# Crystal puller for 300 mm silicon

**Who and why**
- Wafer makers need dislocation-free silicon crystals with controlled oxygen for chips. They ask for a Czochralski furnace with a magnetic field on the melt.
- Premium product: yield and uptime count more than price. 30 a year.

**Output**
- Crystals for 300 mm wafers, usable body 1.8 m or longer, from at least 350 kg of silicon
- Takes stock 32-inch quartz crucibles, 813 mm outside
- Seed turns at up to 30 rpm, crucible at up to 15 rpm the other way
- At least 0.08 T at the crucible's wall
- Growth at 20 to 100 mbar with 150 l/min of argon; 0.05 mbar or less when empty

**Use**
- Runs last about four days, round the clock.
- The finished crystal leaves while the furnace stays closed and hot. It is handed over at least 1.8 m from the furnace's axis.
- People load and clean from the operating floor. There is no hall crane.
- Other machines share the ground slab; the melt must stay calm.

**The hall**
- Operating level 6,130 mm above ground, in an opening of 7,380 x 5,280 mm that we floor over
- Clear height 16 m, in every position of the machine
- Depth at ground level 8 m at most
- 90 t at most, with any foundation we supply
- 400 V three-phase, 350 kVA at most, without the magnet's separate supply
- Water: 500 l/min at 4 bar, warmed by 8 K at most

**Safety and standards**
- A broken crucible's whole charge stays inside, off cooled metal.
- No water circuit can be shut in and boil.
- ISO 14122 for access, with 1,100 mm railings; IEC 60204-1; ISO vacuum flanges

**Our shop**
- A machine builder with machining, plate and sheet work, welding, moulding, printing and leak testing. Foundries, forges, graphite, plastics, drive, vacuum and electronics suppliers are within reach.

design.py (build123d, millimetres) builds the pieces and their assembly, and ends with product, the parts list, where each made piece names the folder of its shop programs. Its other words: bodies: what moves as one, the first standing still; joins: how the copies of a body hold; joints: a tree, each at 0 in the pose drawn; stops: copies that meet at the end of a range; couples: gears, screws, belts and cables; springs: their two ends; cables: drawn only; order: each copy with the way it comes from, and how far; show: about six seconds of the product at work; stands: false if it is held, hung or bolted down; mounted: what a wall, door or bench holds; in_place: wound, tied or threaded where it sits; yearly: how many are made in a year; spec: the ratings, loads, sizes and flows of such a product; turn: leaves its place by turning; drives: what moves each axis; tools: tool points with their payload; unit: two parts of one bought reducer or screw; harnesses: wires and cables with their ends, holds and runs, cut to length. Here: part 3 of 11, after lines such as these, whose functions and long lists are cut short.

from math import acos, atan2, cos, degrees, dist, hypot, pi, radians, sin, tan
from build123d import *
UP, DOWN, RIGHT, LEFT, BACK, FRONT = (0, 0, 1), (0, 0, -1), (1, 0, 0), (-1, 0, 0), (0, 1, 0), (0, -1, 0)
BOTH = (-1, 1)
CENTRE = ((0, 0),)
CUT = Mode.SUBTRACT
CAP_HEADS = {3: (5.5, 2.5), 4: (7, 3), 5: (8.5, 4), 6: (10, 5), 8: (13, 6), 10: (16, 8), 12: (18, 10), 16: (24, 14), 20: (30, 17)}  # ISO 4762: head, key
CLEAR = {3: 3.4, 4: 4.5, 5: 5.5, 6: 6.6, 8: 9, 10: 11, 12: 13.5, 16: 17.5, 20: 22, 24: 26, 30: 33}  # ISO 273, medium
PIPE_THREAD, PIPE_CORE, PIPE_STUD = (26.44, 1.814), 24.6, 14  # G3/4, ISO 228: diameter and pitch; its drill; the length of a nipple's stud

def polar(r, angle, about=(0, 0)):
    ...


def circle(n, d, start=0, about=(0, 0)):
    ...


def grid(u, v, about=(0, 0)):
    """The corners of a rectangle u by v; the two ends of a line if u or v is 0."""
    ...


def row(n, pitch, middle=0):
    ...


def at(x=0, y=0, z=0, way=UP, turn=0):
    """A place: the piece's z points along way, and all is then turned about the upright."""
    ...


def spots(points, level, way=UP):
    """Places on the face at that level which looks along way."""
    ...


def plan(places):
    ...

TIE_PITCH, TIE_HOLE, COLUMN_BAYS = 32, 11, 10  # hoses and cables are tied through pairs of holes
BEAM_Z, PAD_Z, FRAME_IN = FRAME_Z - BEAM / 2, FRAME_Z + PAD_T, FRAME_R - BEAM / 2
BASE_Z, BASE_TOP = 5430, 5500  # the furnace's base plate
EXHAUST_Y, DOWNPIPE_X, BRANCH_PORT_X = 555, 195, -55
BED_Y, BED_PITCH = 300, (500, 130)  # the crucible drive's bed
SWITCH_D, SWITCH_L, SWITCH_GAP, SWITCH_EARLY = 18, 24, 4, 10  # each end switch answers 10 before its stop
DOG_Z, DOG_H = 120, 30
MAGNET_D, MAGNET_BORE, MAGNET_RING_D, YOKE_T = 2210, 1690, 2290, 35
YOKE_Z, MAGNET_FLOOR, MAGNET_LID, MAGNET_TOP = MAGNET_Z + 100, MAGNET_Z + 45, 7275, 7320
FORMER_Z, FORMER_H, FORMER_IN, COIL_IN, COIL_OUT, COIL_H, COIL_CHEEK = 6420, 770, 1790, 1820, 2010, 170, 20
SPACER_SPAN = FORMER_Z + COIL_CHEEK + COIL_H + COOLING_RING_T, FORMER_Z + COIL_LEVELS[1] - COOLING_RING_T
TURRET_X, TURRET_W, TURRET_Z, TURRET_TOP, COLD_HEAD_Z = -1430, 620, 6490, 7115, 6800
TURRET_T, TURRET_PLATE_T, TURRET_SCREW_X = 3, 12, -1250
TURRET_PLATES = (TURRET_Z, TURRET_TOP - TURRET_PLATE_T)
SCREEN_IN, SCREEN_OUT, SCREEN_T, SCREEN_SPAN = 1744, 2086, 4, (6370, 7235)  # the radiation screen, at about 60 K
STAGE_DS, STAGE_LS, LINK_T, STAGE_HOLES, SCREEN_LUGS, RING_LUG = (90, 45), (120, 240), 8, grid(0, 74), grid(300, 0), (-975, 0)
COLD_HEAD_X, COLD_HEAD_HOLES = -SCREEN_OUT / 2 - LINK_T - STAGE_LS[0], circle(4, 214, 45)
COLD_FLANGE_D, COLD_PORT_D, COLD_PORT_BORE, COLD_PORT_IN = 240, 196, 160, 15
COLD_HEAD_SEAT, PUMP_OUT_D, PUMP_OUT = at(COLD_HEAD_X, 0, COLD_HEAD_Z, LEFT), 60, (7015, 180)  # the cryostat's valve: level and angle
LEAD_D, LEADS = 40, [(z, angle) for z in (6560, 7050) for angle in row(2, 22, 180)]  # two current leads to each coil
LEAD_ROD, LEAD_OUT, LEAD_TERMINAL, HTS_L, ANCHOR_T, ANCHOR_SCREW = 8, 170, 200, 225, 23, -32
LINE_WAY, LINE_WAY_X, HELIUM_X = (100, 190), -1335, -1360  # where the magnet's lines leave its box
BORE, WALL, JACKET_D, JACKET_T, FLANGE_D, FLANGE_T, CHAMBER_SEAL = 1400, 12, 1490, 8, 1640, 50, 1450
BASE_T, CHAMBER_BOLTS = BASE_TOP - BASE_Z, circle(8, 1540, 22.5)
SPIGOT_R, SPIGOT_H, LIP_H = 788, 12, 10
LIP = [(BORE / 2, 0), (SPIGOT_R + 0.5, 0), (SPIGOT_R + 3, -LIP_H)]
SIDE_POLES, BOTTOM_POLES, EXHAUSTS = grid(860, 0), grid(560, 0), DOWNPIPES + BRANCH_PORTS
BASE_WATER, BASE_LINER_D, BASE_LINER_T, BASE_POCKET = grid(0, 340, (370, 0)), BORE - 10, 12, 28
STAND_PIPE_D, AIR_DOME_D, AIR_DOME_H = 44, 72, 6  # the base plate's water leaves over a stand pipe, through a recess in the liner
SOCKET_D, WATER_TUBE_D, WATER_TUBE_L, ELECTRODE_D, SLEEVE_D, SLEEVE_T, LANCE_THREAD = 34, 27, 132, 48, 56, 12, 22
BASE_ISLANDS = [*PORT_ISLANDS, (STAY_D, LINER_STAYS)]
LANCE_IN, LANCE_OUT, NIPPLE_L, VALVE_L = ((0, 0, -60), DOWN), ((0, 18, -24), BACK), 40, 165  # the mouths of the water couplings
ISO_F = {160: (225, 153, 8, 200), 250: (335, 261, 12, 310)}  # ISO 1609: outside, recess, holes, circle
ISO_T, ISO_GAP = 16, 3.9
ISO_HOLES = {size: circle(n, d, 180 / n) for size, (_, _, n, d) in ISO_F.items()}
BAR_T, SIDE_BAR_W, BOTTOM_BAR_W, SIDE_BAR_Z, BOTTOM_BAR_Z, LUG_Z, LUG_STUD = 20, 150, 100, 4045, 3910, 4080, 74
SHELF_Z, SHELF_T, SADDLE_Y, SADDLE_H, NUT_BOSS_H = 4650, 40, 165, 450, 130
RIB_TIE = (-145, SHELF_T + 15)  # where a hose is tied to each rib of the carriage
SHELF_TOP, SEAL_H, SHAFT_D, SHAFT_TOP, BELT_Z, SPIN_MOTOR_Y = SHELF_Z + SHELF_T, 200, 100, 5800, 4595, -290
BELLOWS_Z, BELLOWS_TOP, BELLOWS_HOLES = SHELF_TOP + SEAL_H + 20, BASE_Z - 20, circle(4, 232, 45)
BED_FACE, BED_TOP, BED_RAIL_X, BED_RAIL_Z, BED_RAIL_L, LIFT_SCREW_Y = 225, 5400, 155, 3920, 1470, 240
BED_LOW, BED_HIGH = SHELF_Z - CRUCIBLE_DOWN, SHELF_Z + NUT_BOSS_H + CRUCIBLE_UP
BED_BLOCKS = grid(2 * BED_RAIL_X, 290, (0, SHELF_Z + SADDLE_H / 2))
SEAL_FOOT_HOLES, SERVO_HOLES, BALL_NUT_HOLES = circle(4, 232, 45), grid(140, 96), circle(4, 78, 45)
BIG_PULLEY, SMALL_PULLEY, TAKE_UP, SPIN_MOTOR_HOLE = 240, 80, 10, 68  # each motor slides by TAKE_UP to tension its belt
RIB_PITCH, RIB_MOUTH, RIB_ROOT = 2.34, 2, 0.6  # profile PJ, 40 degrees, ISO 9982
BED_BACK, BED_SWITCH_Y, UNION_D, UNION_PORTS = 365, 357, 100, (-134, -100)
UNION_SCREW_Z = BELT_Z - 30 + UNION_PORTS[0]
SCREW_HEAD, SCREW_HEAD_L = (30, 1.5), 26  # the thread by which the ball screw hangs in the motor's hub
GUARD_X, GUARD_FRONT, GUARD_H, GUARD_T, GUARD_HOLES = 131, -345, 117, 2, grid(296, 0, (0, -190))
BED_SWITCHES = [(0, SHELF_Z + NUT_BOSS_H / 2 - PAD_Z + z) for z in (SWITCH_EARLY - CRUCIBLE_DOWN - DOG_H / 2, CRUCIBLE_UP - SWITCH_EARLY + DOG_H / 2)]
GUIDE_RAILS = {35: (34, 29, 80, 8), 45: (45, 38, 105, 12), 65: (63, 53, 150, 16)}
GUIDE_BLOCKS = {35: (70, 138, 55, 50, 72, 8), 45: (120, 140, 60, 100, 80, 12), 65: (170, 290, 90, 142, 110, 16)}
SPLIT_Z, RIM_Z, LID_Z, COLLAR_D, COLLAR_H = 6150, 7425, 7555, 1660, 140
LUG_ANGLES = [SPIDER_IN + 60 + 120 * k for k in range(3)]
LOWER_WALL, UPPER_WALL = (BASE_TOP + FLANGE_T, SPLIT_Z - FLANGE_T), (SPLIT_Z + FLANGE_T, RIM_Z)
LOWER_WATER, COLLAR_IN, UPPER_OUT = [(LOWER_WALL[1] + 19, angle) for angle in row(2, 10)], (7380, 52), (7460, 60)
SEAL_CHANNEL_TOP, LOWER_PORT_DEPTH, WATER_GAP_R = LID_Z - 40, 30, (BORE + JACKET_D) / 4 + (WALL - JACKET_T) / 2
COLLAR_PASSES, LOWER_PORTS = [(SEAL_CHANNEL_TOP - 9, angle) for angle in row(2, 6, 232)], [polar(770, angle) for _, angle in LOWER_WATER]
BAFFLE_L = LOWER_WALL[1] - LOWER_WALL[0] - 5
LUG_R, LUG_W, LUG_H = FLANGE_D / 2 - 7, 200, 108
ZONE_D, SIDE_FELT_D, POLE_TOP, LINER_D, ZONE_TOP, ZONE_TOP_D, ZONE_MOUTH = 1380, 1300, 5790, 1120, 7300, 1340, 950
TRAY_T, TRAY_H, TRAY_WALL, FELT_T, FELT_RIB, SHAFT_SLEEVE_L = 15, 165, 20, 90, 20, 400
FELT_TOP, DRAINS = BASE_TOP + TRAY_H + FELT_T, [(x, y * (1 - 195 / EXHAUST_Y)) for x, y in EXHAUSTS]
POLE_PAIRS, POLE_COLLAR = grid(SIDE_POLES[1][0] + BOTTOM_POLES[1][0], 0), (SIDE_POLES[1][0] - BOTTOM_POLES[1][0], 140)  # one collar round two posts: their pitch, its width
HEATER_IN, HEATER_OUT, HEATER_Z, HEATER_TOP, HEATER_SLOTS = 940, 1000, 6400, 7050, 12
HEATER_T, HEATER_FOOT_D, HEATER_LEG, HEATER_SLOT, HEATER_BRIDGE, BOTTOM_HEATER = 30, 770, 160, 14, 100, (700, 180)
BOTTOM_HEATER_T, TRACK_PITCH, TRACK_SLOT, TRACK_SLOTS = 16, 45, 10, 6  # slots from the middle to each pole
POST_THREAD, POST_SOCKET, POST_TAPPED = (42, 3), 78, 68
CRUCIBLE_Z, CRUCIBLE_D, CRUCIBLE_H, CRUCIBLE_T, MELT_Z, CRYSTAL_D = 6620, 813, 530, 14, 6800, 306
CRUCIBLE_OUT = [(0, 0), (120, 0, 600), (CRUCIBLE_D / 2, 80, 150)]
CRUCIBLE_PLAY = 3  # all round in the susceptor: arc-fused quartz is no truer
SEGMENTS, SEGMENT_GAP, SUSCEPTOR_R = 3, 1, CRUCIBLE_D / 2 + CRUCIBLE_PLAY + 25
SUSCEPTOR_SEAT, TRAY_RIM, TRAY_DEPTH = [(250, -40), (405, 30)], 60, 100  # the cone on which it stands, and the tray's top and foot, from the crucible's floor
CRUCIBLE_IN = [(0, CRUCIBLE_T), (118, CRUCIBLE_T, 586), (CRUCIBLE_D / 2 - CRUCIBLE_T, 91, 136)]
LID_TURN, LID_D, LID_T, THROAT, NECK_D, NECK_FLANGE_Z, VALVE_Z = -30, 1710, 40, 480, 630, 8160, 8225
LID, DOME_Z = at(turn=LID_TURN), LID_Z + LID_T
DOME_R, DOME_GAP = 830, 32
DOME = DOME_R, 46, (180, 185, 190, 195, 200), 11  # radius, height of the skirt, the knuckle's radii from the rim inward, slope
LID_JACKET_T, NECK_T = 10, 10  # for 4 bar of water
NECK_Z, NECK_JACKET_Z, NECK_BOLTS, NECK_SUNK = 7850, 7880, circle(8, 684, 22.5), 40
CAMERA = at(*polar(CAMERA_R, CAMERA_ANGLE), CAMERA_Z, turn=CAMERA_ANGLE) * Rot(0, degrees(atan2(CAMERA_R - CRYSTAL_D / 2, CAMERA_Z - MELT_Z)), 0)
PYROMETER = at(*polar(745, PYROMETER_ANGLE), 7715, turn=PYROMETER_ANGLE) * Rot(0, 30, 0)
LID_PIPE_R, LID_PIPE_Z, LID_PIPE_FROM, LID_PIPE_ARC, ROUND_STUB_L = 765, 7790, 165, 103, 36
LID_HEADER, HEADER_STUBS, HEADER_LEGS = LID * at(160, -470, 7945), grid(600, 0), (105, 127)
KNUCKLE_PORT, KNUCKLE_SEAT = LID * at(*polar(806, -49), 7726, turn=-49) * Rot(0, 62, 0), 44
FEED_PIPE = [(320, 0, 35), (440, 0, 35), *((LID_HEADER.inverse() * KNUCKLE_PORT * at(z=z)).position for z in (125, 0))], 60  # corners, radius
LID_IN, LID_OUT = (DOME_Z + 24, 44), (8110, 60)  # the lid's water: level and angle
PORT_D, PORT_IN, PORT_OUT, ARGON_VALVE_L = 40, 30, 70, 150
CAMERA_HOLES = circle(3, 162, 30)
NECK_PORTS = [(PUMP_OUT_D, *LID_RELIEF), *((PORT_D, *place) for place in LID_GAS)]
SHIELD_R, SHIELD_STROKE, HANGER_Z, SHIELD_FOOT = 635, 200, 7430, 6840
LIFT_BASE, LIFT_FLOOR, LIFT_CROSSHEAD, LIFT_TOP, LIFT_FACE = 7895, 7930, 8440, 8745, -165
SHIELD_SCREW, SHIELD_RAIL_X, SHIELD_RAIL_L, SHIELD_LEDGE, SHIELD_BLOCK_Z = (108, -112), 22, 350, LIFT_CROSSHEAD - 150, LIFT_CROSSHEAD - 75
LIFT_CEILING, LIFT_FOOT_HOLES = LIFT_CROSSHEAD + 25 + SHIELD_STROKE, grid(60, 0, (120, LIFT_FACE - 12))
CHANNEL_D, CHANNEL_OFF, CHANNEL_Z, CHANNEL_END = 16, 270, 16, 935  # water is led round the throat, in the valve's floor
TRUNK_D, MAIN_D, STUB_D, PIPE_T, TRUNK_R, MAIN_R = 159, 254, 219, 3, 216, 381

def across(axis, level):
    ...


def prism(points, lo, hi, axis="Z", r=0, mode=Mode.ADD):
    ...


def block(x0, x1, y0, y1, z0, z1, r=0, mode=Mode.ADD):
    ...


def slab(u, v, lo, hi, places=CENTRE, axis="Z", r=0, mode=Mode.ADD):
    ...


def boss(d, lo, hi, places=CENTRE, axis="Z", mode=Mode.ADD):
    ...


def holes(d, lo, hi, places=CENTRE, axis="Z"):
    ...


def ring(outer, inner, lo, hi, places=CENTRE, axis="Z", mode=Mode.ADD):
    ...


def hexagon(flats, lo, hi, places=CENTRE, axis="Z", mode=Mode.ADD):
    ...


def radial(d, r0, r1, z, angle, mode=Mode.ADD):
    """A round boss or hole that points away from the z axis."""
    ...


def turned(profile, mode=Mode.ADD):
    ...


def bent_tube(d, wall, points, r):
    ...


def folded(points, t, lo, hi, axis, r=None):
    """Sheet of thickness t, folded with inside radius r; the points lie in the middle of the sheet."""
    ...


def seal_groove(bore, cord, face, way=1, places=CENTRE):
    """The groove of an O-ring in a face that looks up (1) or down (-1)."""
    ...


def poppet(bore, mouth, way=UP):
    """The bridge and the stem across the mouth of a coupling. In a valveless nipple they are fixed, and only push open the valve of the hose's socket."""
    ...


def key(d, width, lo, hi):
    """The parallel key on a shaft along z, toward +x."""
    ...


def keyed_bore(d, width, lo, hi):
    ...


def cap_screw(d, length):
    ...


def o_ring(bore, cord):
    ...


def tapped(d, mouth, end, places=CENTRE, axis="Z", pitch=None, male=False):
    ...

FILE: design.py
def make_current_lead():
    """The warm part of a lead: 240 of brass rod in a turret, from the terminal in the magnet's box to the anchor on the screen, into which it is screwed.

    At 120 A it brings 5.6 W to the screen. The turret's bellows follows the screen as that shrinks by 4.
    """
    with BuildPart() as p:
        ring(LEAD_D, LEAD_D - 4, -YOKE_T, LEAD_OUT - 40)
        for z in row(8, 8, 85):
            ring(LEAD_D + 10, LEAD_D - 2, z - 2, z + 2)
        boss(LEAD_D, LEAD_OUT - 40, LEAD_OUT - 34)
        boss(26, LEAD_OUT - 34, LEAD_OUT)
        holes(18, LEAD_OUT - 40, LEAD_OUT - 4)
        boss(LEAD_ROD, (SCREEN_OUT - MAGNET_D) / 2 - SCREEN_T - ANCHOR_T + 2, LEAD_OUT)
        slab(8, 24, LEAD_OUT, LEAD_TERMINAL + 15)
        boss(10, -20, 0, [(0, LEAD_TERMINAL)], "X")
        hexagon(16, -15, -7, [(0, LEAD_TERMINAL)], "X")
    return p.part


def make_hts_lead():
    """The cold part of a lead. Its foot is screwed to the screen on indium foil, and takes the brass rod's heat through a plate of aluminium nitride.

    The superconducting tapes pass 0.06 W on. The tail's loop gives as coil and screen shrink; it is cooled on the coil's ring, and soldered to the winding's end.
    """
    ring_face, coil, axis, t = SPACER_SPAN[0] - LEADS[0][0], (COIL_OUT - SCREEN_OUT) / 2 + SCREEN_T, 8 - ANCHOR_T, 3
    tip, loop = HTS_L - t, coil - 66
    with BuildPart() as p:
        block(ANCHOR_SCREW - 10, 20, -20, 20, -6, 0)
        block(ANCHOR_SCREW - 10, ANCHOR_SCREW + 10, -20, 20, -ANCHOR_T, 0)
        boss(SCREEN_OUT - 2 * SCREEN_T, -HTS_L, HTS_L, [(0, SCREEN_T - SCREEN_OUT / 2)], "X", Mode.INTERSECT)
        slab(36, 36, -7, -6)
        holes(16, -7, 0)
        slab(30, 30, -ANCHOR_T, -7)
        boss(14, 15, HTS_L - 20, [(0, axis)], "X")
        slab(12, 8, HTS_L - 20, HTS_L, [(0, axis)], "X")
        prism([(tip, axis), (tip, loop, 30), (ring_face, loop, 20), (ring_face, coil), (ring_face - 40, coil), (ring_face - 40, coil + t),
               (ring_face + t, coil + t, t), (ring_face + t, loop + t, 20 - t), (tip - t, loop + t, 30 - t), (tip - t, axis)], -5, 5, "Y")
        holes(LEAD_ROD, -ANCHOR_T, 0)
        holes(6, -ANCHOR_T, 0, [(ANCHOR_SCREW, 0)])
    return p.part


def make_cold_head_port():
    with BuildPart() as p:
        ring(COLD_PORT_D, COLD_PORT_BORE, COLD_HEAD_X + MAGNET_D / 2 - COLD_PORT_IN, 0)
        ring(COLD_FLANGE_D, COLD_PORT_BORE, -22, 0)
        seal_groove(175, 5, 0)
        holes(10, -22, 0, COLD_HEAD_HOLES)
    return p.part


def make_o_ring_175x5():
    return o_ring(175, 5)


def make_cold_head():
    """Each stage ends in a tapped copper flange. For service, motor and displacer are drawn out of the cylinder, which stays.

    The first stage takes 43 W (leads 22, radiation 15, supports 6) and settles near 55 K; the second takes 1 W.
    """
    with BuildPart() as p:
        boss(COLD_FLANGE_D, 0, 16)
        boss(130, 16, 90)
        slab(120, 120, 90, 250, r=20)
        for d, length, places in zip(STAGE_DS, STAGE_LS, (STAGE_HOLES, CENTRE)):
            boss(d, -length, 0)
            holes(6, -length, 20 - length, places)
        holes(CLEAR[10], 0, 16, COLD_HEAD_HOLES)
    return p.part


def make_screen_link():
    """From the first stage up and down to the screen."""
    with BuildPart() as p:
        slab(2 * SCREEN_LUGS[1][0], 50, 1 - LINK_T, -1)
        slab(40, 50, -LINK_T - 1, 0, SCREEN_LUGS)
        holes(SCREEN_OUT, -200, 200, [(0, -LINK_T - SCREEN_OUT / 2)], "X")
        boss(STAGE_DS[0], -LINK_T, 0)
        holes(STAGE_DS[1] + 10, -LINK_T, 0)
        holes(CLEAR[6], -LINK_T, 0, STAGE_HOLES)
        holes(6, -LINK_T - 1, 0, SCREEN_LUGS)
    return p.part


def make_coil_link():
    """From the second stage to both cooling rings; its foils follow the shrinking coils. Indium foil lies under all pads of both links"""
    tip, lug, (lo, hi) = COLD_HEAD_X + STAGE_LS[1] + LINK_T / 2, RING_LUG[0] - 25, (z - COLD_HEAD_Z for z in SPACER_SPAN)
    with BuildPart() as p:
        folded([(lug, lo + LINK_T / 2), (tip, lo + LINK_T / 2), (tip, hi - LINK_T / 2), (lug, hi - LINK_T / 2)], LINK_T, -30, 30, "Y", 15)
        for level in (lo, hi - 2 * LINK_T):
            slab(30, 60, level, level + 2 * LINK_T, [RING_LUG])
        holes(CLEAR[6], lo, hi, [RING_LUG])
        holes(CLEAR[6], tip - LINK_T, tip + LINK_T, axis="X")
    return p.part


def make_weld_in_relief_valve():
    """Its plug lifts if pressure builds up within. Through the side port the cryostat is pumped out, and the furnace is tested for leaks."""
    with BuildPart() as p:
        boss(PUMP_OUT_D, -YOKE_T, 60)
        boss(100, 60, 160)
        boss(30, 160, 200)
        boss(44, 0, 95, [(0, 110)], "Y")
        boss(55, 95, 100, [(0, 110)], "Y")  # KF40, ISO 2861
        boss(24, -110, 0, [(0, 80)], "Y")
        holes(PUMP_OUT_D - 6, -YOKE_T, 70)
        holes(41.2, 20, 100, [(0, 110)], "Y")
    return p.part


def make_magnet_box():
    """A cover, screwed to the edges of the two plates: it comes off for the cold head, the valve and the leads."""
    x, y = TURRET_X + TURRET_T / 2, (TURRET_W - TURRET_T) / 2
    with BuildPart() as p:
        folded([(turret_root() - 1, -y), (x, -y), (x, y), (turret_root() - 1, y)], TURRET_T, -5, TURRET_TOP - TURRET_Z + 5, "Z")
        holes(CLEAR[6], -TURRET_W, TURRET_W, [(TURRET_SCREW_X, z - TURRET_Z + TURRET_PLATE_T / 2) for z in TURRET_PLATES], "Y")
    return p.part


def turret_root():
    """Where the sides of the magnet's box meet the yoke."""
    return -((MAGNET_D / 2) ** 2 - (TURRET_W / 2 - 3 * TURRET_T) ** 2) ** 0.5


def make_magnet_box_plate():
    """The lines leave through the lower one, and are tied to a bracket under it; the upper one vents the box into the hood."""
    y = TURRET_W / 2 - TURRET_T
    with BuildPart() as p:
        block(TURRET_X + TURRET_T + 1, -1000, -y, y, 0, TURRET_PLATE_T, 6)
        holes(MAGNET_D, 0, TURRET_PLATE_T)
        slab(*LINE_WAY, 0, TURRET_PLATE_T, [(LINE_WAY_X, 0)], r=20, mode=CUT)
        for edge in (-y, y - 28):
            holes(6, edge, edge + 28, [(TURRET_SCREW_X, TURRET_PLATE_T / 2)], "Y")
    return p.part


def make_magnet_box_hood():
    """Open toward -x."""
    y, top = TURRET_W / 2 - 2.5 * TURRET_T, MAGNET_TOP - TURRET_TOP + TURRET_T / 2
    with BuildPart() as p:
        folded([(-y, 0), (-y, top), (y, top), (y, 0)], TURRET_T, TURRET_X + 8, turret_root(), "X")
    return p.part


# ---- Parts that several modules share


def iso_flange(size, tube):
    """An ISO-F flange with its face at z = 0, looking up, and a socket for the tube behind."""
    with BuildPart() as p:
        boss(ISO_F[size][0], -ISO_T, 0)
        holes(ISO_F[size][1], -4.5, 0)
        holes(CLEAR[10], -ISO_T, 0, ISO_HOLES[size])
        if tube:
            holes(min(tube - 6, ISO_F[size][1] - 3), -ISO_T, 0)
            holes(tube, -ISO_T, -8)
    return p.part


def iso_ring(size):
    """An ISO centring ring with its seal and outer ring, as one."""
    recess = ISO_F[size][1]
    with BuildPart() as p:
        ring(recess - 0.3, recess - 5, -2, ISO_GAP + 2)
        ring(recess + 20, recess - 5, 0, ISO_GAP)
    return p.part


def rail_holes(size, length):
    return [(0, z) for z in row(length // GUIDE_RAILS[size][2], GUIDE_RAILS[size][2], length / 2)]


def guide_rail(size, length):
    """A profile rail along z; its foot lies on y = 0 and it stands toward -y."""
    w, h, _, d = GUIDE_RAILS[size]
    with BuildPart() as p:
        block(-w / 2, w / 2, -h, 0, 0, length)
        slab(0.3 * w, 0.3 * h, 0, length, grid(w, 0, (0, -0.55 * h)), mode=CUT)
        holes(CLEAR[d], -h, 0, rail_holes(size, length), "Y")
        holes(CAP_HEADS[d][0] + 2, -h, -h / 2, rail_holes(size, length), "Y")
    return p.part


def rail_screws(size, length):
    return spots(rail_holes(size, length), -GUIDE_RAILS[size][1] / 2, FRONT)


def block_holes(size, about=(0, 0)):
    return grid(*GUIDE_BLOCKS[size][3:5], about)


def block_threads(size):
    _, _, top, _, _, d = GUIDE_BLOCKS[size]
    return tapped(d, -top, 2 * d - top, block_holes(size), "Y")


def guide_block(size):
    (w, h, _, _), (width, length, top, _, _, d) = GUIDE_RAILS[size], GUIDE_BLOCKS[size]
    with BuildPart() as p:
        block(-width / 2, width / 2, -top, -0.25 * h, -length / 2, length / 2)
        slab(w + 0.1, 2 * h + 0.1, -length / 2, length / 2, mode=CUT)
        slab(0.3 * w - 0.1, 0.3 * h - 0.1, -length / 2, length / 2, grid(w, 0, (0, -0.55 * h)))
        holes(d, -top, 2 * d - top, block_holes(size), "Y")
    return p.part


def belt(big, small, span, width, t=4):
    """A ribbed belt round a pulley at the origin and one at x = span."""
    angle = degrees(acos((big - small) / 2 / span))
    with BuildPart() as p:
        for grow, mode in ((t, Mode.ADD), (0, CUT)):
            a, b = big / 2 + grow, small / 2 + grow
            with BuildSketch():
                with BuildLine():
                    ThreePointArc(polar(a, angle), (-a, 0), polar(a, -angle))
                    ThreePointArc(polar(b, angle, (span, 0)), (span + b, 0), polar(b, -angle, (span, 0)))
                    for s in BOTH:
                        Line(polar(a, s * angle), polar(b, s * angle, (span, 0)))
                make_face()
            extrude(amount=width, mode=mode)
    return p.part


def pulley_rim(d, width, ribs):
    boss(d, 0, width)
    for z in (-4, width):
        boss(d + 8, z, z + 4)
    root = d / 2 - (RIB_MOUTH - RIB_ROOT) / 2 / tan(radians(20))
    for z in row(ribs, RIB_PITCH, width / 2):
        turned([(d / 2, z - RIB_MOUTH / 2), (d / 2, z + RIB_MOUTH / 2), (root, z + RIB_ROOT / 2), (root, z - RIB_ROOT / 2)], CUT)


# ---- Base plate and electrodes


def spigot(top):
    """The rim of a flange that carries the next barrel, and centres it by a taper."""
    return [(FLANGE_D / 2, 0), (FLANGE_D / 2, top - SPIGOT_H), (SPIGOT_R + 3, top - SPIGOT_H), (SPIGOT_R, top)]


def hose_notch(lo, hi):
    """Lets the lower barrel's hoses pass within the magnet's bore."""
    slab(100, 200, lo, hi, [(FLANGE_D / 2 + 10, 0)], r=20, mode=CUT)


def make_base_plate():
    """Water runs once round a shallow pocket under the liner, from one side of a dam to the other. The exhaust ports are ISO-F160."""
    floor, ledge = BASE_T - BASE_POCKET, BASE_T - BASE_LINER_T
    with BuildPart() as p:
        turned([(0, 0), *spigot(BASE_T), (0, BASE_T)])
        holes(BASE_LINER_D, ledge, BASE_T)
        with BuildSketch(across("Z", floor)) as pocket:
            Circle(BASE_LINER_D / 2 - 8)
            for d, places in [*BASE_ISLANDS, (STAND_PIPE_D, BASE_WATER[1:])]:
                with Locations(*places):
                    Circle(d / 2, mode=CUT)
            Rectangle(BORE, 24, align=(Align.MIN, Align.CENTER), mode=CUT)
            fillet(pocket.vertices().filter_by(lambda corner: abs(abs(corner.Y) - 12) < 0.01), 6)
        extrude(pocket.sketch, ledge - floor, mode=CUT)
        for d, places in BASE_ISLANDS:
            boss(d, ledge, BASE_T, places)
        hose_notch(0, BASE_T)
        holes(150, 0, BASE_T, [(0, 0), *EXHAUSTS])
        holes(ISO_F[160][1], 0, 4.5, EXHAUSTS)
        holes(SLEEVE_D, 0, BASE_T, SIDE_POLES + BOTTOM_POLES)
        holes(PIPE_CORE, 0, BASE_T, BASE_WATER)
        holes(PIPE_THREAD[0], 0, 18, BASE_WATER)
        seal_groove(CHAMBER_SEAL, 10, BASE_T)
        seal_groove(58, 4, BASE_T, places=SIDE_POLES + BOTTOM_POLES)
        holes(16, BASE_T - 36, BASE_T, CHAMBER_BOLTS)
        for name, d, depth in (("Stand bolt", 16, 32), ("Exhaust bolt", 10, 22), ("Bellows top screw", 10, 22)):
            holes(d, 0, depth, plan(PLACES[name]))
    return p.part


def make_base_liner():
    with BuildPart() as p:
        boss(BASE_LINER_D - 0.6, 0, BASE_LINER_T)
        for d, places in BASE_ISLANDS:
            holes(d + 0.6, 0, BASE_LINER_T, places)
        holes(AIR_DOME_D, 0, AIR_DOME_H, BASE_WATER[1:])
    return p.part


def make_electrode_sleeve():
    """One goes into the base plate from each side; the upper one seals."""
    with BuildPart() as p:
        ring(SLEEVE_D - 0.1, ELECTRODE_D + 0.1, 1 - BASE_T / 2, 0)
        ring(90, ELECTRODE_D + 0.1, 0, SLEEVE_T)
        seal_groove(58, 4, SLEEVE_T)
    return p.part


def make_o_ring_58x4():
    return o_ring(58, 4)


def make_electrode():
    """Water cooled through its bore. It hangs by its collar; M42x3 for the post, M48x1.5 under the base plate, M36x1.5 at the busbar, M22x1.5 for the lance."""
    seat, r, pin = LUG_Z - BASE_TOP, ELECTRODE_D / 2, POST_THREAD[0] / 2
    foot = seat - LUG_STUD
    with BuildPart() as p:
        turned([(10, foot), (18, foot), (18, seat), (r - 1, seat), (r - 1, -115), (r, -115), (r, 12), (40, 12), (40, 32), (pin, 32), (pin, 104, 3),
                (0, 104), (0, 90), (10, 84)])
        holes(LANCE_THREAD, foot, foot + 22)
    return p.part


def make_electrode_nut():
    with BuildPart() as p:
        hexagon(75, 0, 24)
        holes(48, 0, 24)
    return p.part


def make_water_lance():
    """A cascade junction: water comes in from below and rises in the tube to the electrode's tip; it falls round the tube and leaves toward +y."""
    top = BASE_TOP - LUG_Z + LUG_STUD + 65
    with BuildPart() as p:
        boss(LANCE_THREAD, 0, 16)
        hexagon(36, -60, 0)
        holes(18, -36, 16)
        holes(13, 0, 18, [(0, LANCE_OUT[0][2])], "Y")
        boss(13, -36, top)
        holes(11, -60, top)
        poppet(11, *LANCE_IN)
        poppet(13, *LANCE_OUT)
    return p.part


# ---- Crucible drive


def make_crucible_bed():
    """An upright channel. Its two shelves carry the ball screw and end the stroke.

    The lower one has a shoulder 1 under the screw's bearing, which catches it. With the carriage on its lower stop, the motor's hub is unscrewed
    through the slot in the upper one, and the motor slides out backward.
    """
    top, low, high, screw = BED_TOP - PAD_Z, BED_LOW - PAD_Z, BED_HIGH - PAD_Z, [(0, LIFT_SCREW_Y)]
    with BuildPart() as p:
        slab(560, 190, 0, 28, [(0, BED_Y)], r=10)
        block(-190, 190, BED_FACE, BED_BACK, 0, top)
        block(-120, 120, 150, 335, 28, top, 20, CUT)
        for z in (low - 40, high):
            block(-125, 125, BED_FACE + 10, 345, z, z + 40)
            block(-88, 88, 176, 345, z, z + 40, 10)
        holes(SWITCH_D, 330, BED_BACK, BED_SWITCHES, "Y")
        holes(38, BED_SWITCH_Y, BED_BACK, BED_SWITCHES, "Y")
        holes(41, 0, low, screw)
        holes(47, low - 15, low, screw)
        slab(70, 2 * (BED_BACK - LIFT_SCREW_Y) + 70, high, top, [(0, BED_BACK)], r=34, mode=CUT)
        block(-95, 95, 330, BED_BACK, high + 40, top, mode=CUT)
        holes(10, high + 12, high + 40, grid(140, 96, screw[0]))
        holes(CLEAR[16], 0, 28, plan(PLACES["Bed bolt"]))
        holes(12, BED_FACE, BED_FACE + 30, [(s * BED_RAIL_X, BED_RAIL_Z - PAD_Z + z) for s in BOTH for _, z in rail_holes(45, BED_RAIL_L)], "Y")
    return p.part


def make_crucible_rail():
    return guide_rail(45, BED_RAIL_L)


def make_crucible_rail_block():
    return guide_block(45)

def make_crucible_carriage():
    screw, motor = (0, LIFT_SCREW_Y), (0, SPIN_MOTOR_Y)
    with BuildPart() as p:
        block(-165, 165, SPIN_MOTOR_Y - 85, SADDLE_Y, 0, SHELF_T, 20)
        block(-220, 220, SADDLE_Y - 28, SADDLE_Y, 0, SADDLE_H)
        block(-70, 70, 145, 310, 0, NUT_BOSS_H, 15)
        slab(30, DOG_H, 310, BED_SWITCH_Y - SWITCH_L - SWITCH_GAP, [(0, NUT_BOSS_H / 2)], "Y")  # the dog that passes the end switches
        for x in (-165, 145):
            prism([(-200, SHELF_T), (SADDLE_Y - 28, SHELF_T), (SADDLE_Y - 28, SADDLE_H - 30)], x, x + 20, "X")
        holes(150, 0, SHELF_T)
        holes(10, 12, SHELF_T, SEAL_FOOT_HOLES)
        holes(SPIN_MOTOR_HOLE, 0, SHELF_T, [motor])
        holes(10, 12, SHELF_T, grid(140, 96, motor))
        holes(63.1, 0, NUT_BOSS_H, [screw])
        holes(100, 0, 30, [screw])
        holes(8, 30, 54, circle(4, 78, 45, screw))
        holes(CLEAR[12], SADDLE_Y - 28, SADDLE_Y, [hole for x, z in BED_BLOCKS for hole in block_holes(45, (x, z - SHELF_Z))], "Y")
        holes(22, 60, SADDLE_Y - 28, grid(2 * BED_RAIL_X - 100, 0, (0, SHELF_T)), "Y")
        holes(8, 0, 27, GUARD_HOLES)
        holes(TIE_HOLE, -165, 165, grid(TIE_PITCH, 0, RIB_TIE), "X")
    return p.part


def make_crucible_ball_screw():
    """Its head is screwed into the motor's hub up to the shoulder. The thread carries the 10 kN of carriage and melt, at 16 MPa;
    their torque draws it tight, and the hub's clamp only locks it.
    """
    shoulder = BED_HIGH - BED_LOW + 10
    with BuildPart() as p:
        boss(40, 2, shoulder)
        boss(SCREW_HEAD[0], -2, shoulder + SCREW_HEAD_L)
        boss(25, -20, 0)
    return p.part


def make_crucible_ball_nut():
    with BuildPart() as p:
        boss(93, -14, 0)
        boss(63, 0, 80)
        holes(40.1, -14, 80)
        holes(CLEAR[8], -14, 0, BALL_NUT_HOLES)
    return p.part


def make_cap_screw_m8x25():
    return cap_screw(8, 25)


def make_crucible_motor_case():
    with BuildPart() as p:
        slab(164, 132, 0, 15, r=10)
        boss(115, 15, 140)
        slab(110, 110, 140, 320, r=14)
        slab(CLEAR[10], CLEAR[10] + TAKE_UP, 0, 15, SERVO_HOLES, r=5.4, mode=CUT)
        holes(55.1, 0, 60)
        holes(72, 39.95, 60.05)
    return p.part


def make_crucible_lift_motor_shaft():
    with BuildPart() as p:
        boss(55, -30, 60)
        boss(70, 40, 60)
        holes(SCREW_HEAD[0], -30, 2)
    return p.part


def make_crucible_seal_housing():
    with BuildPart() as p:
        boss(256, 0, 18)
        boss(200, 18, SEAL_H)
        boss(256, SEAL_H - 20, SEAL_H)
        holes(130.1, 0, SEAL_H)
        holes(162, 59.95, 120.05)
        holes(CLEAR[10], 0, 18, SEAL_FOOT_HOLES)
        holes(10, SEAL_H - 20, SEAL_H, BELLOWS_HOLES)
    return p.part


def make_crucible_seal_sleeve():
    with BuildPart() as p:
        boss(130, -30, SEAL_H)
        boss(160, 60, 120)
        holes(SHAFT_D, -30, SEAL_H)
    return p.part


def make_crucible_shaft():
    """Water cooled through its bore. Its collar stands on the feedthrough's sleeve; its cone takes the graphite rod."""
    top, collar = SHAFT_TOP - BELT_Z + 30, SHELF_TOP + SEAL_H - BELT_Z + 30
    with BuildPart() as p:
        turned([(24, 0), (SHAFT_D / 2 - 2, 0), (SHAFT_D / 2, 4), (SHAFT_D / 2, collar), (60, collar), (60, top - SHAFT_SLEEVE_L), (SHAFT_D / 2, top - SHAFT_SLEEVE_L),
                (SHAFT_D / 2, top), (45, top), (37, top + 80), (0, top + 80), (0, top + 40), (20, top + 40), (20, 30), (24, 30)])
        block(SHAFT_D / 2 - 3, SHAFT_D, -30, 30, 8, 24, mode=CUT)
    return p.part


def make_crucible_pulley():
    with BuildPart() as p:
        pulley_rim(BIG_PULLEY, 40, 16)
        boss(144, -26, 0)
        holes(SHAFT_D + 0.04, -26, 44)
        radial(10, 0, 80, -14, 0, CUT)
    return p.part


def make_crucible_belt():
    return belt(BIG_PULLEY, SMALL_PULLEY, -SPIN_MOTOR_Y, 38)


def make_crucible_spin_motor_shaft():
    with BuildPart() as p:
        boss(55, -51, 60)
        boss(70, 40, 60)
        boss(32, -92, -51)
        key(32, 10, -88, -55)
        holes(8, -92, -66)
    return p.part


def make_motor_pulley():
    with BuildPart() as p:
        pulley_rim(SMALL_PULLEY, 40, 16)
        keyed_bore(32, 10, -4, 44)
    return p.part


def make_shaft_end_washer():
    with BuildPart() as p:
        ring(46, CLEAR[8], 0, 4)
    return p.part


def make_water_union_rotor():
    with BuildPart() as p:
        boss(48, -80, 25)
        hexagon(60, -20, 0)
        boss(64, -70, -50)
        holes(30, -80, 25)
    return p.part


def make_water_union_body():
    """Water comes in from -x and rises in the inner pipe; it falls round the pipe and leaves toward +x."""
    inlet, outlet = UNION_PORTS
    with BuildPart() as p:
        boss(UNION_D, -150, -25)
        holes(48.1, outlet - 16, -25)
        holes(66, -70.05, -49.95)
        boss(22, outlet - 16, SHAFT_TOP - BELT_Z + 30)
        holes(18, inlet, SHAFT_TOP - BELT_Z + 30)
        holes(19, -50, 10, [(0, inlet)], "X")
        holes(19, 20, 50, [(0, outlet)], "X")
        holes(8, -50, -23, [(0, inlet)], "Y")
        poppet(19, (-50, 0, inlet), LEFT)
        poppet(19, (50, 0, outlet), RIGHT)
    return p.part


def make_belt_guard():
    """A tray round belt and pulleys; the bed closes its back. Its floor is slotted for the union, so it comes off forward. A tab keeps the union's body from turning."""
    m, x, r, screw = GUARD_T / 2, GUARD_X, UNION_D / 2, UNION_SCREW_Z - SHELF_Z
    with BuildPart() as p:
        folded([(-x - 32, -m), (-x, -m), (-x, -GUARD_H), (x, -GUARD_H), (x, -m), (x + 32, -m)], GUARD_T, GUARD_FRONT + 3 * m + 1, SADDLE_Y, "Y")
        folded([(GUARD_FRONT, -m), (GUARD_FRONT, -GUARD_H), (0, -GUARD_H)], GUARD_T, 3 * m + 1 - x, x - 3 * m - 1, "X")
        block(-r - 2, r + 2, -r - 6, SADDLE_Y, -GUARD_H - m, -GUARD_H + m, mode=CUT)
        folded([(-r - 20, -GUARD_H), (-r - m, -GUARD_H), (-r - m, screw - 15)], GUARD_T, 2 - r, r - 2, "X")
        holes(CLEAR[8], -GUARD_T, 0, GUARD_HOLES)
        holes(CLEAR[8], -r - GUARD_T, -r, [(0, screw)], "Y")
    return p.part


def make_bellows_flange():
    with BuildPart() as p:
        ring(256, 150, 0, 20)
        seal_groove(175, 5, 0, -1)
        holes(CLEAR[10], 0, 20, BELLOWS_HOLES)
    return p.part


def make_crucible_bellows():
    with BuildPart() as p:
        ring(200, 150, 0, BELLOWS_TOP - BELLOWS_Z)
    return p.part


# ---- Main chamber


def barrel(outer, t, span, openings=()):
    """A rolled shell between two levels. An opening is its diameter, level and angle."""
    with BuildPart() as p:
        ring(outer, outer - 2 * t, 0, span[1] - span[0])
        for d, z, angle in openings:
            radial(d, outer / 2 - t - 20, outer / 2 + 10, z - span[0], angle, CUT)
    return p.part


def make_half_coupling():
    """A G3/4 half coupling, welded into a jacket."""
    with BuildPart() as p:
        ring(SOCKET_D, PIPE_CORE, -10, 30)
        holes(PIPE_THREAD[0], 12, 30)
    return p.part


def make_hose_nipple():
    with BuildPart() as p:
        boss(PIPE_THREAD[0], -PIPE_STUD, 0)
        hexagon(32, 0, 12)
        boss(24, 12, NIPPLE_L)
        holes(17, -PIPE_STUD, NIPPLE_L)
        poppet(17, (0, 0, NIPPLE_L))
    return p.part


def make_water_tube():
    return pipe(WATER_TUBE_D, WATER_TUBE_L)


def make_jacket_baffle():
    """A flat bar that stands in the water gap, welded to the inner wall."""
    with BuildPart() as p:
        block(0, 24, -4, 4, 0, BAFFLE_L)
    return p.part


def make_chamber_foot_flange():
    """Its tapered lip centres the barrel. The lower one is bolted down; the upper one's holes take slings."""
    with BuildPart() as p:
        turned([*LIP, (FLANGE_D / 2, -LIP_H), (FLANGE_D / 2, FLANGE_T), (BORE / 2, FLANGE_T)])
        holes(CLEAR[16], 0, FLANGE_T, CHAMBER_BOLTS)
        hose_notch(-LIP_H, FLANGE_T)
    return p.part


def make_lower_chamber_wall():
    return barrel(BORE + 2 * WALL, WALL, LOWER_WALL)


def make_lower_chamber_jacket():
    return barrel(JACKET_D, JACKET_T, LOWER_WALL, [])


def make_lower_chamber_top_flange():
    """The hoses hang from its underside, within the magnet's bore. Drilled passages lead from them into the jacket's roof, so no air stays under the seal."""
    with BuildPart() as p:
        turned([(BORE / 2, 0), *spigot(FLANGE_T), (BORE / 2, FLANGE_T)])
        seal_groove(CHAMBER_SEAL, 10, FLANGE_T)
        for z, angle in LOWER_WATER:
            radial(CHANNEL_D, WATER_GAP_R - 12, FLANGE_D / 2, z - LOWER_WALL[1], angle, CUT)
            holes(20, 0, z - LOWER_WALL[1], [polar(WATER_GAP_R, angle)])
        holes(PIPE_CORE, 0, LOWER_PORT_DEPTH, LOWER_PORTS)
        holes(PIPE_THREAD[0], 0, 18, LOWER_PORTS)
    return p.part


def make_cap_screw_m16x75():
    return cap_screw(16, 75)


def make_chamber_o_ring():
    return o_ring(1450, 10)


def make_upper_chamber_wall():
    return barrel(BORE + 2 * WALL, WALL, UPPER_WALL)


def make_upper_chamber_jacket():
    return barrel(JACKET_D, JACKET_T, UPPER_WALL)


def flange_passages():
    """The diameters of a passage's level and upright holes, its height in the flange, and its angle."""
    return [(d, 20, z - RIM_Z, angle) for d, (z, angle) in (*((CHANNEL_D, place) for place in COLLAR_PASSES), (WATER_TUBE_D, UPPER_OUT))]


def make_upper_chamber_top_flange():
    """Has a water channel under the seal, and three flats for the lugs. Drilled passages lead from the channel's roof into the jacket, and from the jacket's roof to the outlet."""
    top = LID_Z - RIM_Z
    with BuildPart() as p:
        turned([(BORE / 2, 0), *spigot(top), (BORE / 2, top)])
        seal_groove(CHAMBER_SEAL, 10, top)
        ring(FLANGE_D - 50, JACKET_D + 20, 0, SEAL_CHANNEL_TOP - RIM_Z, mode=CUT)
        for d, down, z, angle in flange_passages():
            radial(d, WATER_GAP_R - 12, FLANGE_D / 2, z, angle, CUT)
            holes(down, 0, z, [polar(WATER_GAP_R, angle)])
        with Locations(*[at(*polar(LUG_R, angle), turn=angle) for angle in LUG_ANGLES]):
            Box(20, 2 * LUG_W, 2 * top, align=(Align.MIN, Align.CENTER, Align.CENTER), mode=CUT)
    return p.part


def make_chamber_water_collar():
    """Closes the water channel under the top flange, which keeps the lid's O-ring cool."""
    r = COLLAR_D / 2
    with BuildPart() as p:
        turned([(JACKET_D / 2, -COLLAR_H), (r, -COLLAR_H, 10), (r, -8), (r - 8, 0), (r - 25, 0), (r - 25, -12), (r - 12, -25), (r - 12, 12 - COLLAR_H, 5), (JACKET_D / 2, 12 - COLLAR_H)])
        radial(SOCKET_D, r - 20, r + 10, COLLAR_IN[0] - RIM_Z, COLLAR_IN[1], CUT)
    return p.part


def make_chamber_lug():
    """The spider's hook goes under it, between its cheeks' lower ends."""
    with BuildPart() as p:
        slab(LUG_W, LUG_H, 0, 21, [(0, LUG_H / 2)], "X")
        prism([(-67, 0), (67, 0), (67, LUG_H), (43, LUG_H), (43, 40, 12), (-43, 40, 12), (-43, LUG_H), (-67, LUG_H)], 21, 77, "X")
    return p.part


# ---- Hot zone


def make_bottom_insulation():
    """Covers the spill tray. Spilt silicon falls through the four drains; the gas goes on from them, by channels in the underside, to the exhaust ports."""
    with BuildPart() as p:
        boss(ZONE_D, 0, FELT_T)
        ring(LINER_D - 32, LINER_D - 62, FELT_T, FELT_T + FELT_RIB)
        with BuildSketch(across("Z", FELT_T)) as collars:
            Circle(90)
            with Locations(*POLE_PAIRS):
                SlotCenterToCenter(*POLE_COLLAR)
        extrude(collars.sketch, FELT_RIB)
        for d, places in ((150, CENTRE), (110, SIDE_POLES + BOTTOM_POLES), (130, DRAINS)):
            holes(d, 0, FELT_T + FELT_RIB, places)
        slab(150, 350, 0, FELT_T / 2, [(x, y * (1 - 100 / EXHAUST_Y)) for x, y in EXHAUSTS], r=70, mode=CUT)
    return p.part


def make_spill_tray():
    """Holds 180 litres, the whole charge of 450 kg, off the cooled base plate. All its holes have collars as high as its rim."""
    with BuildPart() as p:
        boss(ZONE_D, 0, TRAY_H)
        with BuildSketch(across("Z", TRAY_T)) as basin:
            Circle(ZONE_D / 2 - TRAY_WALL)
            with Locations((0, 0), *EXHAUSTS):
                Circle(90, mode=CUT)
            fillet(basin.vertices().filter_by(lambda corner: abs(corner.Y) > EXHAUST_Y + 1), 17)
            with Locations(*POLE_PAIRS):
                SlotCenterToCenter(*POLE_COLLAR, mode=CUT)
        extrude(basin.sketch, TRAY_H, mode=CUT)
        holes(150, 0, TRAY_H, [(0, 0), *EXHAUSTS])
        holes(110, 0, TRAY_H, SIDE_POLES + BOTTOM_POLES)
    return p.part


def make_heater_post():
    """Screwed down on the electrode's collar, which passes the current to it."""
    top = POLE_TOP - BASE_TOP - 32
    with BuildPart() as p:
        boss(86, 0, top)
        holes(POST_THREAD[0], 0, POST_SOCKET)
        holes(POST_THREAD[0] - POST_THREAD[1], 0, POST_SOCKET + 2 * POST_THREAD[1])
        holes(24, top - POST_TAPPED, top)
    return p.part


def make_side_heater():
    """Slots from above and from below make two meanders from leg to leg: 17 milliohms hot, 150 kW at 3000 A."""
    low, top = HEATER_Z - POLE_TOP, HEATER_TOP - POLE_TOP
    with BuildPart() as p:
        ring(HEATER_OUT, HEATER_IN, 0, top)
        ring(HEATER_OUT, HEATER_FOOT_D, 0, HEATER_T)
        slab(HEATER_OUT, HEATER_OUT, 0, low, grid(0, HEATER_OUT + HEATER_LEG), mode=CUT)
        with Locations(*[at(z=(low + top) / 2 + (-1) ** k * HEATER_BRIDGE, turn=180 * k / HEATER_SLOTS) for k in range(HEATER_SLOTS)]):
            Box(2 * HEATER_OUT, HEATER_SLOT, top - low, mode=CUT)
        holes(CLEAR[24], 0, HEATER_T, SIDE_POLES)
    return p.part


def make_bottom_heater():
    """Slots make two meanders from pole to pole: 29 milliohms hot, 42 kW at 1200 A."""
    (outer, inner), track = BOTTOM_HEATER, TRACK_PITCH - TRACK_SLOT
    half_chord = lambda r, x: max(r * r - x * x, track * track) ** 0.5
    with BuildPart() as p:
        ring(outer, inner, 0, BOTTOM_HEATER_T)
        for k in range(TRACK_SLOTS):
            x = k * TRACK_PITCH
            if k % 2:
                length, apart = 2 * half_chord(outer / 2 - track, x), 0
            else:
                length, apart = outer / 2, outer / 2 + 2 * half_chord(inner / 2 + track, x)
            slab(TRACK_SLOT, length, 0, BOTTOM_HEATER_T, grid(2 * x, apart), r=4.5, mode=CUT)
        holes(CLEAR[24], 0, BOTTOM_HEATER_T, BOTTOM_POLES)
    return p.part


def make_heater_bolt():
    with BuildPart() as p:
        boss(24, -78, 0)
        boss(56, 0, 18)
        slab(20, 60, 6, 18, grid(66, 0), mode=CUT)
    return p.part


def make_hot_zone_liner():
    return barrel(LINER_D, 15, (FELT_TOP, ZONE_TOP))


def make_side_insulation():
    with BuildPart() as p:
        ring(SIDE_FELT_D, LINER_D + 6, 0, ZONE_TOP - FELT_TOP - 2)  # the hot liner grows by 4 more than the felt
    return p.part


def make_hot_zone_top_ring():
    with BuildPart() as p:
        ring(ZONE_TOP_D, ZONE_MOUTH, 0, 20)
        ring(LINER_D - 32, LINER_D - 62, -15, 0)
        ring(ZONE_MOUTH + 30, ZONE_MOUTH, 20, 40)
    return p.part


def make_top_insulation():
    """Through the notch the pyrometer sees the top ring, over the heater."""
    with BuildPart() as p:
        ring(ZONE_TOP_D, ZONE_MOUTH + 32, 0, 80)
        block(0, 605, -25, 25, 0, 80, 24, CUT)
    return p.part


def make_shaft_sleeve():
    """Covers all of the cooled shaft that can rise above the bottom insulation."""
    with BuildPart() as p:
        ring(136, SHAFT_D + 1, 0, SHAFT_SLEEVE_L - 2)
    return p.part


def make_crucible_rod():
    top = CRUCIBLE_Z - 100 - SHAFT_TOP
    with BuildPart() as p:
        turned([(45.05, 0), (65, 0), (65, top), (45, top), (42, top + 30), (0, top + 30), (0, 85), (36.55, 85)])
    return p.part


def make_crucible_tray():
    """A dish that carries the segments out to their corners, so that the melt's weight keeps them shut against its pressure."""
    (r0, z0), (r1, z1) = ((r, z + TRAY_DEPTH) for r, z in SUSCEPTOR_SEAT)
    rim, top = r1 + CRUCIBLE_PLAY, TRAY_DEPTH + TRAY_RIM
    with BuildPart() as p:
        turned([(45.05, 0), (130, 0), (r0, 20), (SUSCEPTOR_R, z1 - 25), (SUSCEPTOR_R, top), (rim, top), (rim, z1 + CRUCIBLE_PLAY * (z1 - z0) / (r1 - r0)),
                (r0, z0), (r0, z0 - 1), (0, z0 - 1), (0, 32), (41.85, 32)])
    return p.part


def susceptor_section():
    (*floor, (corner, rise, knuckle)), r = CRUCIBLE_OUT, CRUCIBLE_D / 2 + CRUCIBLE_PLAY
    rise *= (r - floor[1][0]) / (corner - floor[1][0])
    foot, shoulder = SUSCEPTOR_SEAT
    return [*floor, (r, rise, knuckle), (r, CRUCIBLE_H - 30), (SUSCEPTOR_R, CRUCIBLE_H - 30), (SUSCEPTOR_R, TRAY_RIM + 3), (shoulder[0], TRAY_RIM + 3), shoulder, foot, (0, foot[1])]


def segment_faces():
    """The two cuts that part a segment from the cup; each plane looks away from it."""
    return [Plane((0, 0, 0), z_dir=(*polar(1, s * (90 + 180 / SEGMENTS)), 0)).offset(-SEGMENT_GAP / 2) for s in BOTH]


def make_susceptor():
    """One of three segments. As the graphite shrinks onto the cooling quartz they part, and ride 2 outward on the tray's cone."""
    with BuildPart() as p:
        turned(susceptor_section())
        for face in segment_faces():
            split(bisect_by=face, keep=Keep.BOTTOM)
    return p.part


def make_quartz_crucible():
    with BuildPart() as p:
        turned([*CRUCIBLE_OUT, (CRUCIBLE_D / 2, CRUCIBLE_H), (CRUCIBLE_D / 2 - CRUCIBLE_T, CRUCIBLE_H), *CRUCIBLE_IN[::-1]])
    return p.part


def make_silicon_melt():
    with BuildPart() as p:
        turned([*CRUCIBLE_IN, (CRUCIBLE_D / 2 - CRUCIBLE_T, CRUCIBLE_H), (0, CRUCIBLE_H)])
        split(bisect_by=Plane.XY.offset(MELT_Z - CRUCIBLE_Z), keep=Keep.BOTTOM)
    return p.part


# ---- Lid


def dished(r, skirt, knuckle, slope, depth=0, plane=Plane.XZ):
    """The half section of all that lies so deep under the skin of a dished head. Its knuckle is a basket arch."""
    with BuildSketch(plane) as sketch:
        with BuildLine():
            edge = Polyline((0, 0), (r - depth, 0), (r - depth, skirt))
            for radius in knuckle:
                edge = JernArc(edge @ 1, edge % 1, radius - depth, (90 - slope) / len(knuckle))
            shoulder = edge @ 1
            Polyline(shoulder, (0, shoulder.Y + shoulder.X * tan(radians(slope))), (0, 0))
        make_face()
    return sketch.sketch

def dished_head(head, depth, t, neck):
    revolve(dished(*head, depth) - dished(*head, depth + t), Axis.Z)
    holes(neck, 0, head[0])

def dome(depth, t, neck):
    """A shell whose outside lies so deep under the lid's skin."""
    dished_head(DOME, depth, t, neck)
    holes(130, 100, 400, circle(2, 2 * SHIELD_R, LID_TURN))
    for port, d in ((CAMERA, 140), (PYROMETER, 40)):
        with Locations(at(z=-DOME_Z) * port):
            Cylinder(d / 2, 260, mode=CUT)


def make_lid_flange():
    with BuildPart() as p:
        turned([*LIP, (LID_D / 2, -LIP_H, 4), (LID_D / 2, LID_T - 18), (DOME_R + 6, LID_T), (BORE / 2, LID_T)])
    return p.part


def make_lid_dome():
    with BuildPart() as p:
        dome(DOME_GAP, WALL, THROAT + 2 * NECK_T)
    return p.part


def make_lid_jacket():
    with BuildPart() as p:
        dome(0, LID_JACKET_T, NECK_D)
        holes(WATER_TUBE_D, 150, 400, plan(PLACES["Lid header leg"]))
        holes(CHANNEL_D, 120, 400, plan(PLACES["Lid pipe stub"]))
        radial(SOCKET_D, DOME_R - 20, DOME_R + 10, LID_IN[0] - DOME_Z, LID_IN[1], CUT)
        with Locations(at(z=-DOME_Z) * KNUCKLE_PORT):
            Cylinder(SOCKET_D / 2 - PIPE_T, 40, mode=CUT)
            Cylinder(KNUCKLE_SEAT / 2, 10, align=(Align.CENTER, Align.CENTER, Align.MIN), mode=CUT)  # a spot face for the feed pipe
    return p.part


def make_lid_neck():
    return barrel(THROAT + 2 * NECK_T, NECK_T, (NECK_Z, NECK_FLANGE_Z), NECK_PORTS)


def make_lid_neck_jacket():
    return barrel(NECK_D, LID_JACKET_T, (NECK_JACKET_Z, NECK_FLANGE_Z), [(SOCKET_D, *LID_OUT), *NECK_PORTS])


def make_lid_neck_flange():
    top = VALVE_Z - NECK_FLANGE_Z
    with BuildPart() as p:
        ring(720, THROAT, 0, top)
        seal_groove(545, 7, top)
        holes(CLEAR[12], 0, top, NECK_BOLTS)
        holes(20, 0, NECK_SUNK, NECK_BOLTS)
    return p.part


def make_o_ring_545x7():
    return o_ring(545, 7)


def make_camera_port():
    """Looks down the shield's cone at the meniscus; with the shield raised it still sees the middle of the melt."""
    with BuildPart() as p:
        ring(140, 100, -85, 45)
        ring(176, 100, 45, 65)
        holes(6, 45, 65, CAMERA_HOLES)
    return p.part


def make_viewport_frame():
    with BuildPart() as p:
        ring(100, 63, -28, 0)
        holes(76, -12, -4)
    return p.part


def make_viewport_window():
    with BuildPart() as p:
        boss(76, -12, -4)
    return p.part


def make_diameter_camera():
    with BuildPart() as p:
        boss(176, 0, 10)
        boss(140, 10, 250)
        boss(164, 250, 290)
        holes(60, 0, 30)
        holes(CLEAR[6], 0, 10, CAMERA_HOLES)
    return p.part


def make_cap_screw_m6x25():
    return cap_screw(6, 25)


def make_instrument_port():
    """M30 x 1.5. What is screwed in has an O-ring under its hexagon, which seals on the turned face."""
    with BuildPart() as p:
        ring(PORT_D, 22, -PORT_IN, PORT_OUT)
        holes(30, PORT_OUT - 25, PORT_OUT)
    return p.part


def port_stud():
    boss(30, -20, 0)
    hexagon(46, 0, 14)


def make_pyrometer():
    with BuildPart() as p:
        port_stud()
        boss(60, 14, 75)
    return p.part


def make_furnace_argon_valve():
    with BuildPart() as p:
        port_stud()
        slab(60, 60, 14, 125, r=6)
        boss(18, 125, ARGON_VALVE_L)
        holes(10, -20, ARGON_VALVE_L)
        poppet(10, (0, 0, ARGON_VALVE_L))
    return p.part


def make_lid_header():
    """Takes water from the knuckle to the crown, on the side that lies farthest from the inlet."""
    with BuildPart() as p:
        slab(700, 70, 0, 70)
        holes(SOCKET_D, -325, 350, [(0, 35)], "X")
        holes(WATER_TUBE_D, 0, 35, HEADER_STUBS)
    return p.part


def make_lid_feed_pipe():
    with BuildPart() as p:
        bent_tube(SOCKET_D, PIPE_T, *FEED_PIPE)
    return p.part


def make_lid_ring_pipe():
    """A rail that the camera's cable is tied to."""
    with BuildPart() as p:
        with BuildSketch(Plane.XZ):
            with Locations((LID_PIPE_R, 0)):
                Circle(6)
                Circle(4.5, mode=CUT)
        revolve(axis=Axis.Z, revolution_arc=LID_PIPE_ARC)
    return p.part


def make_round_stub():
    with BuildPart() as p:
        boss(CHANNEL_D, 0, ROUND_STUB_L)
    return p.part


def make_shield_port():
    with BuildPart() as p:
        ring(130, 110, -150, 0)
    return p.part


def make_shield_lift_base():
    top = LIFT_FLOOR - LIFT_BASE
    with BuildPart() as p:
        prism([(-82, 82, 80), (-82, -70, 30), (-10, LIFT_FACE - 25, 5), (175, LIFT_FACE - 25, 5), (175, -60, 20), (82, 82, 80)], 0, top)
        holes(60, 0, top)
        holes(CLEAR[10], 0, top, LIFT_FOOT_HOLES)
        holes(18, 0, 18, LIFT_FOOT_HOLES)
        holes(6, top - 20, top, grid(66, 66, SHIELD_SCREW))
    return p.part
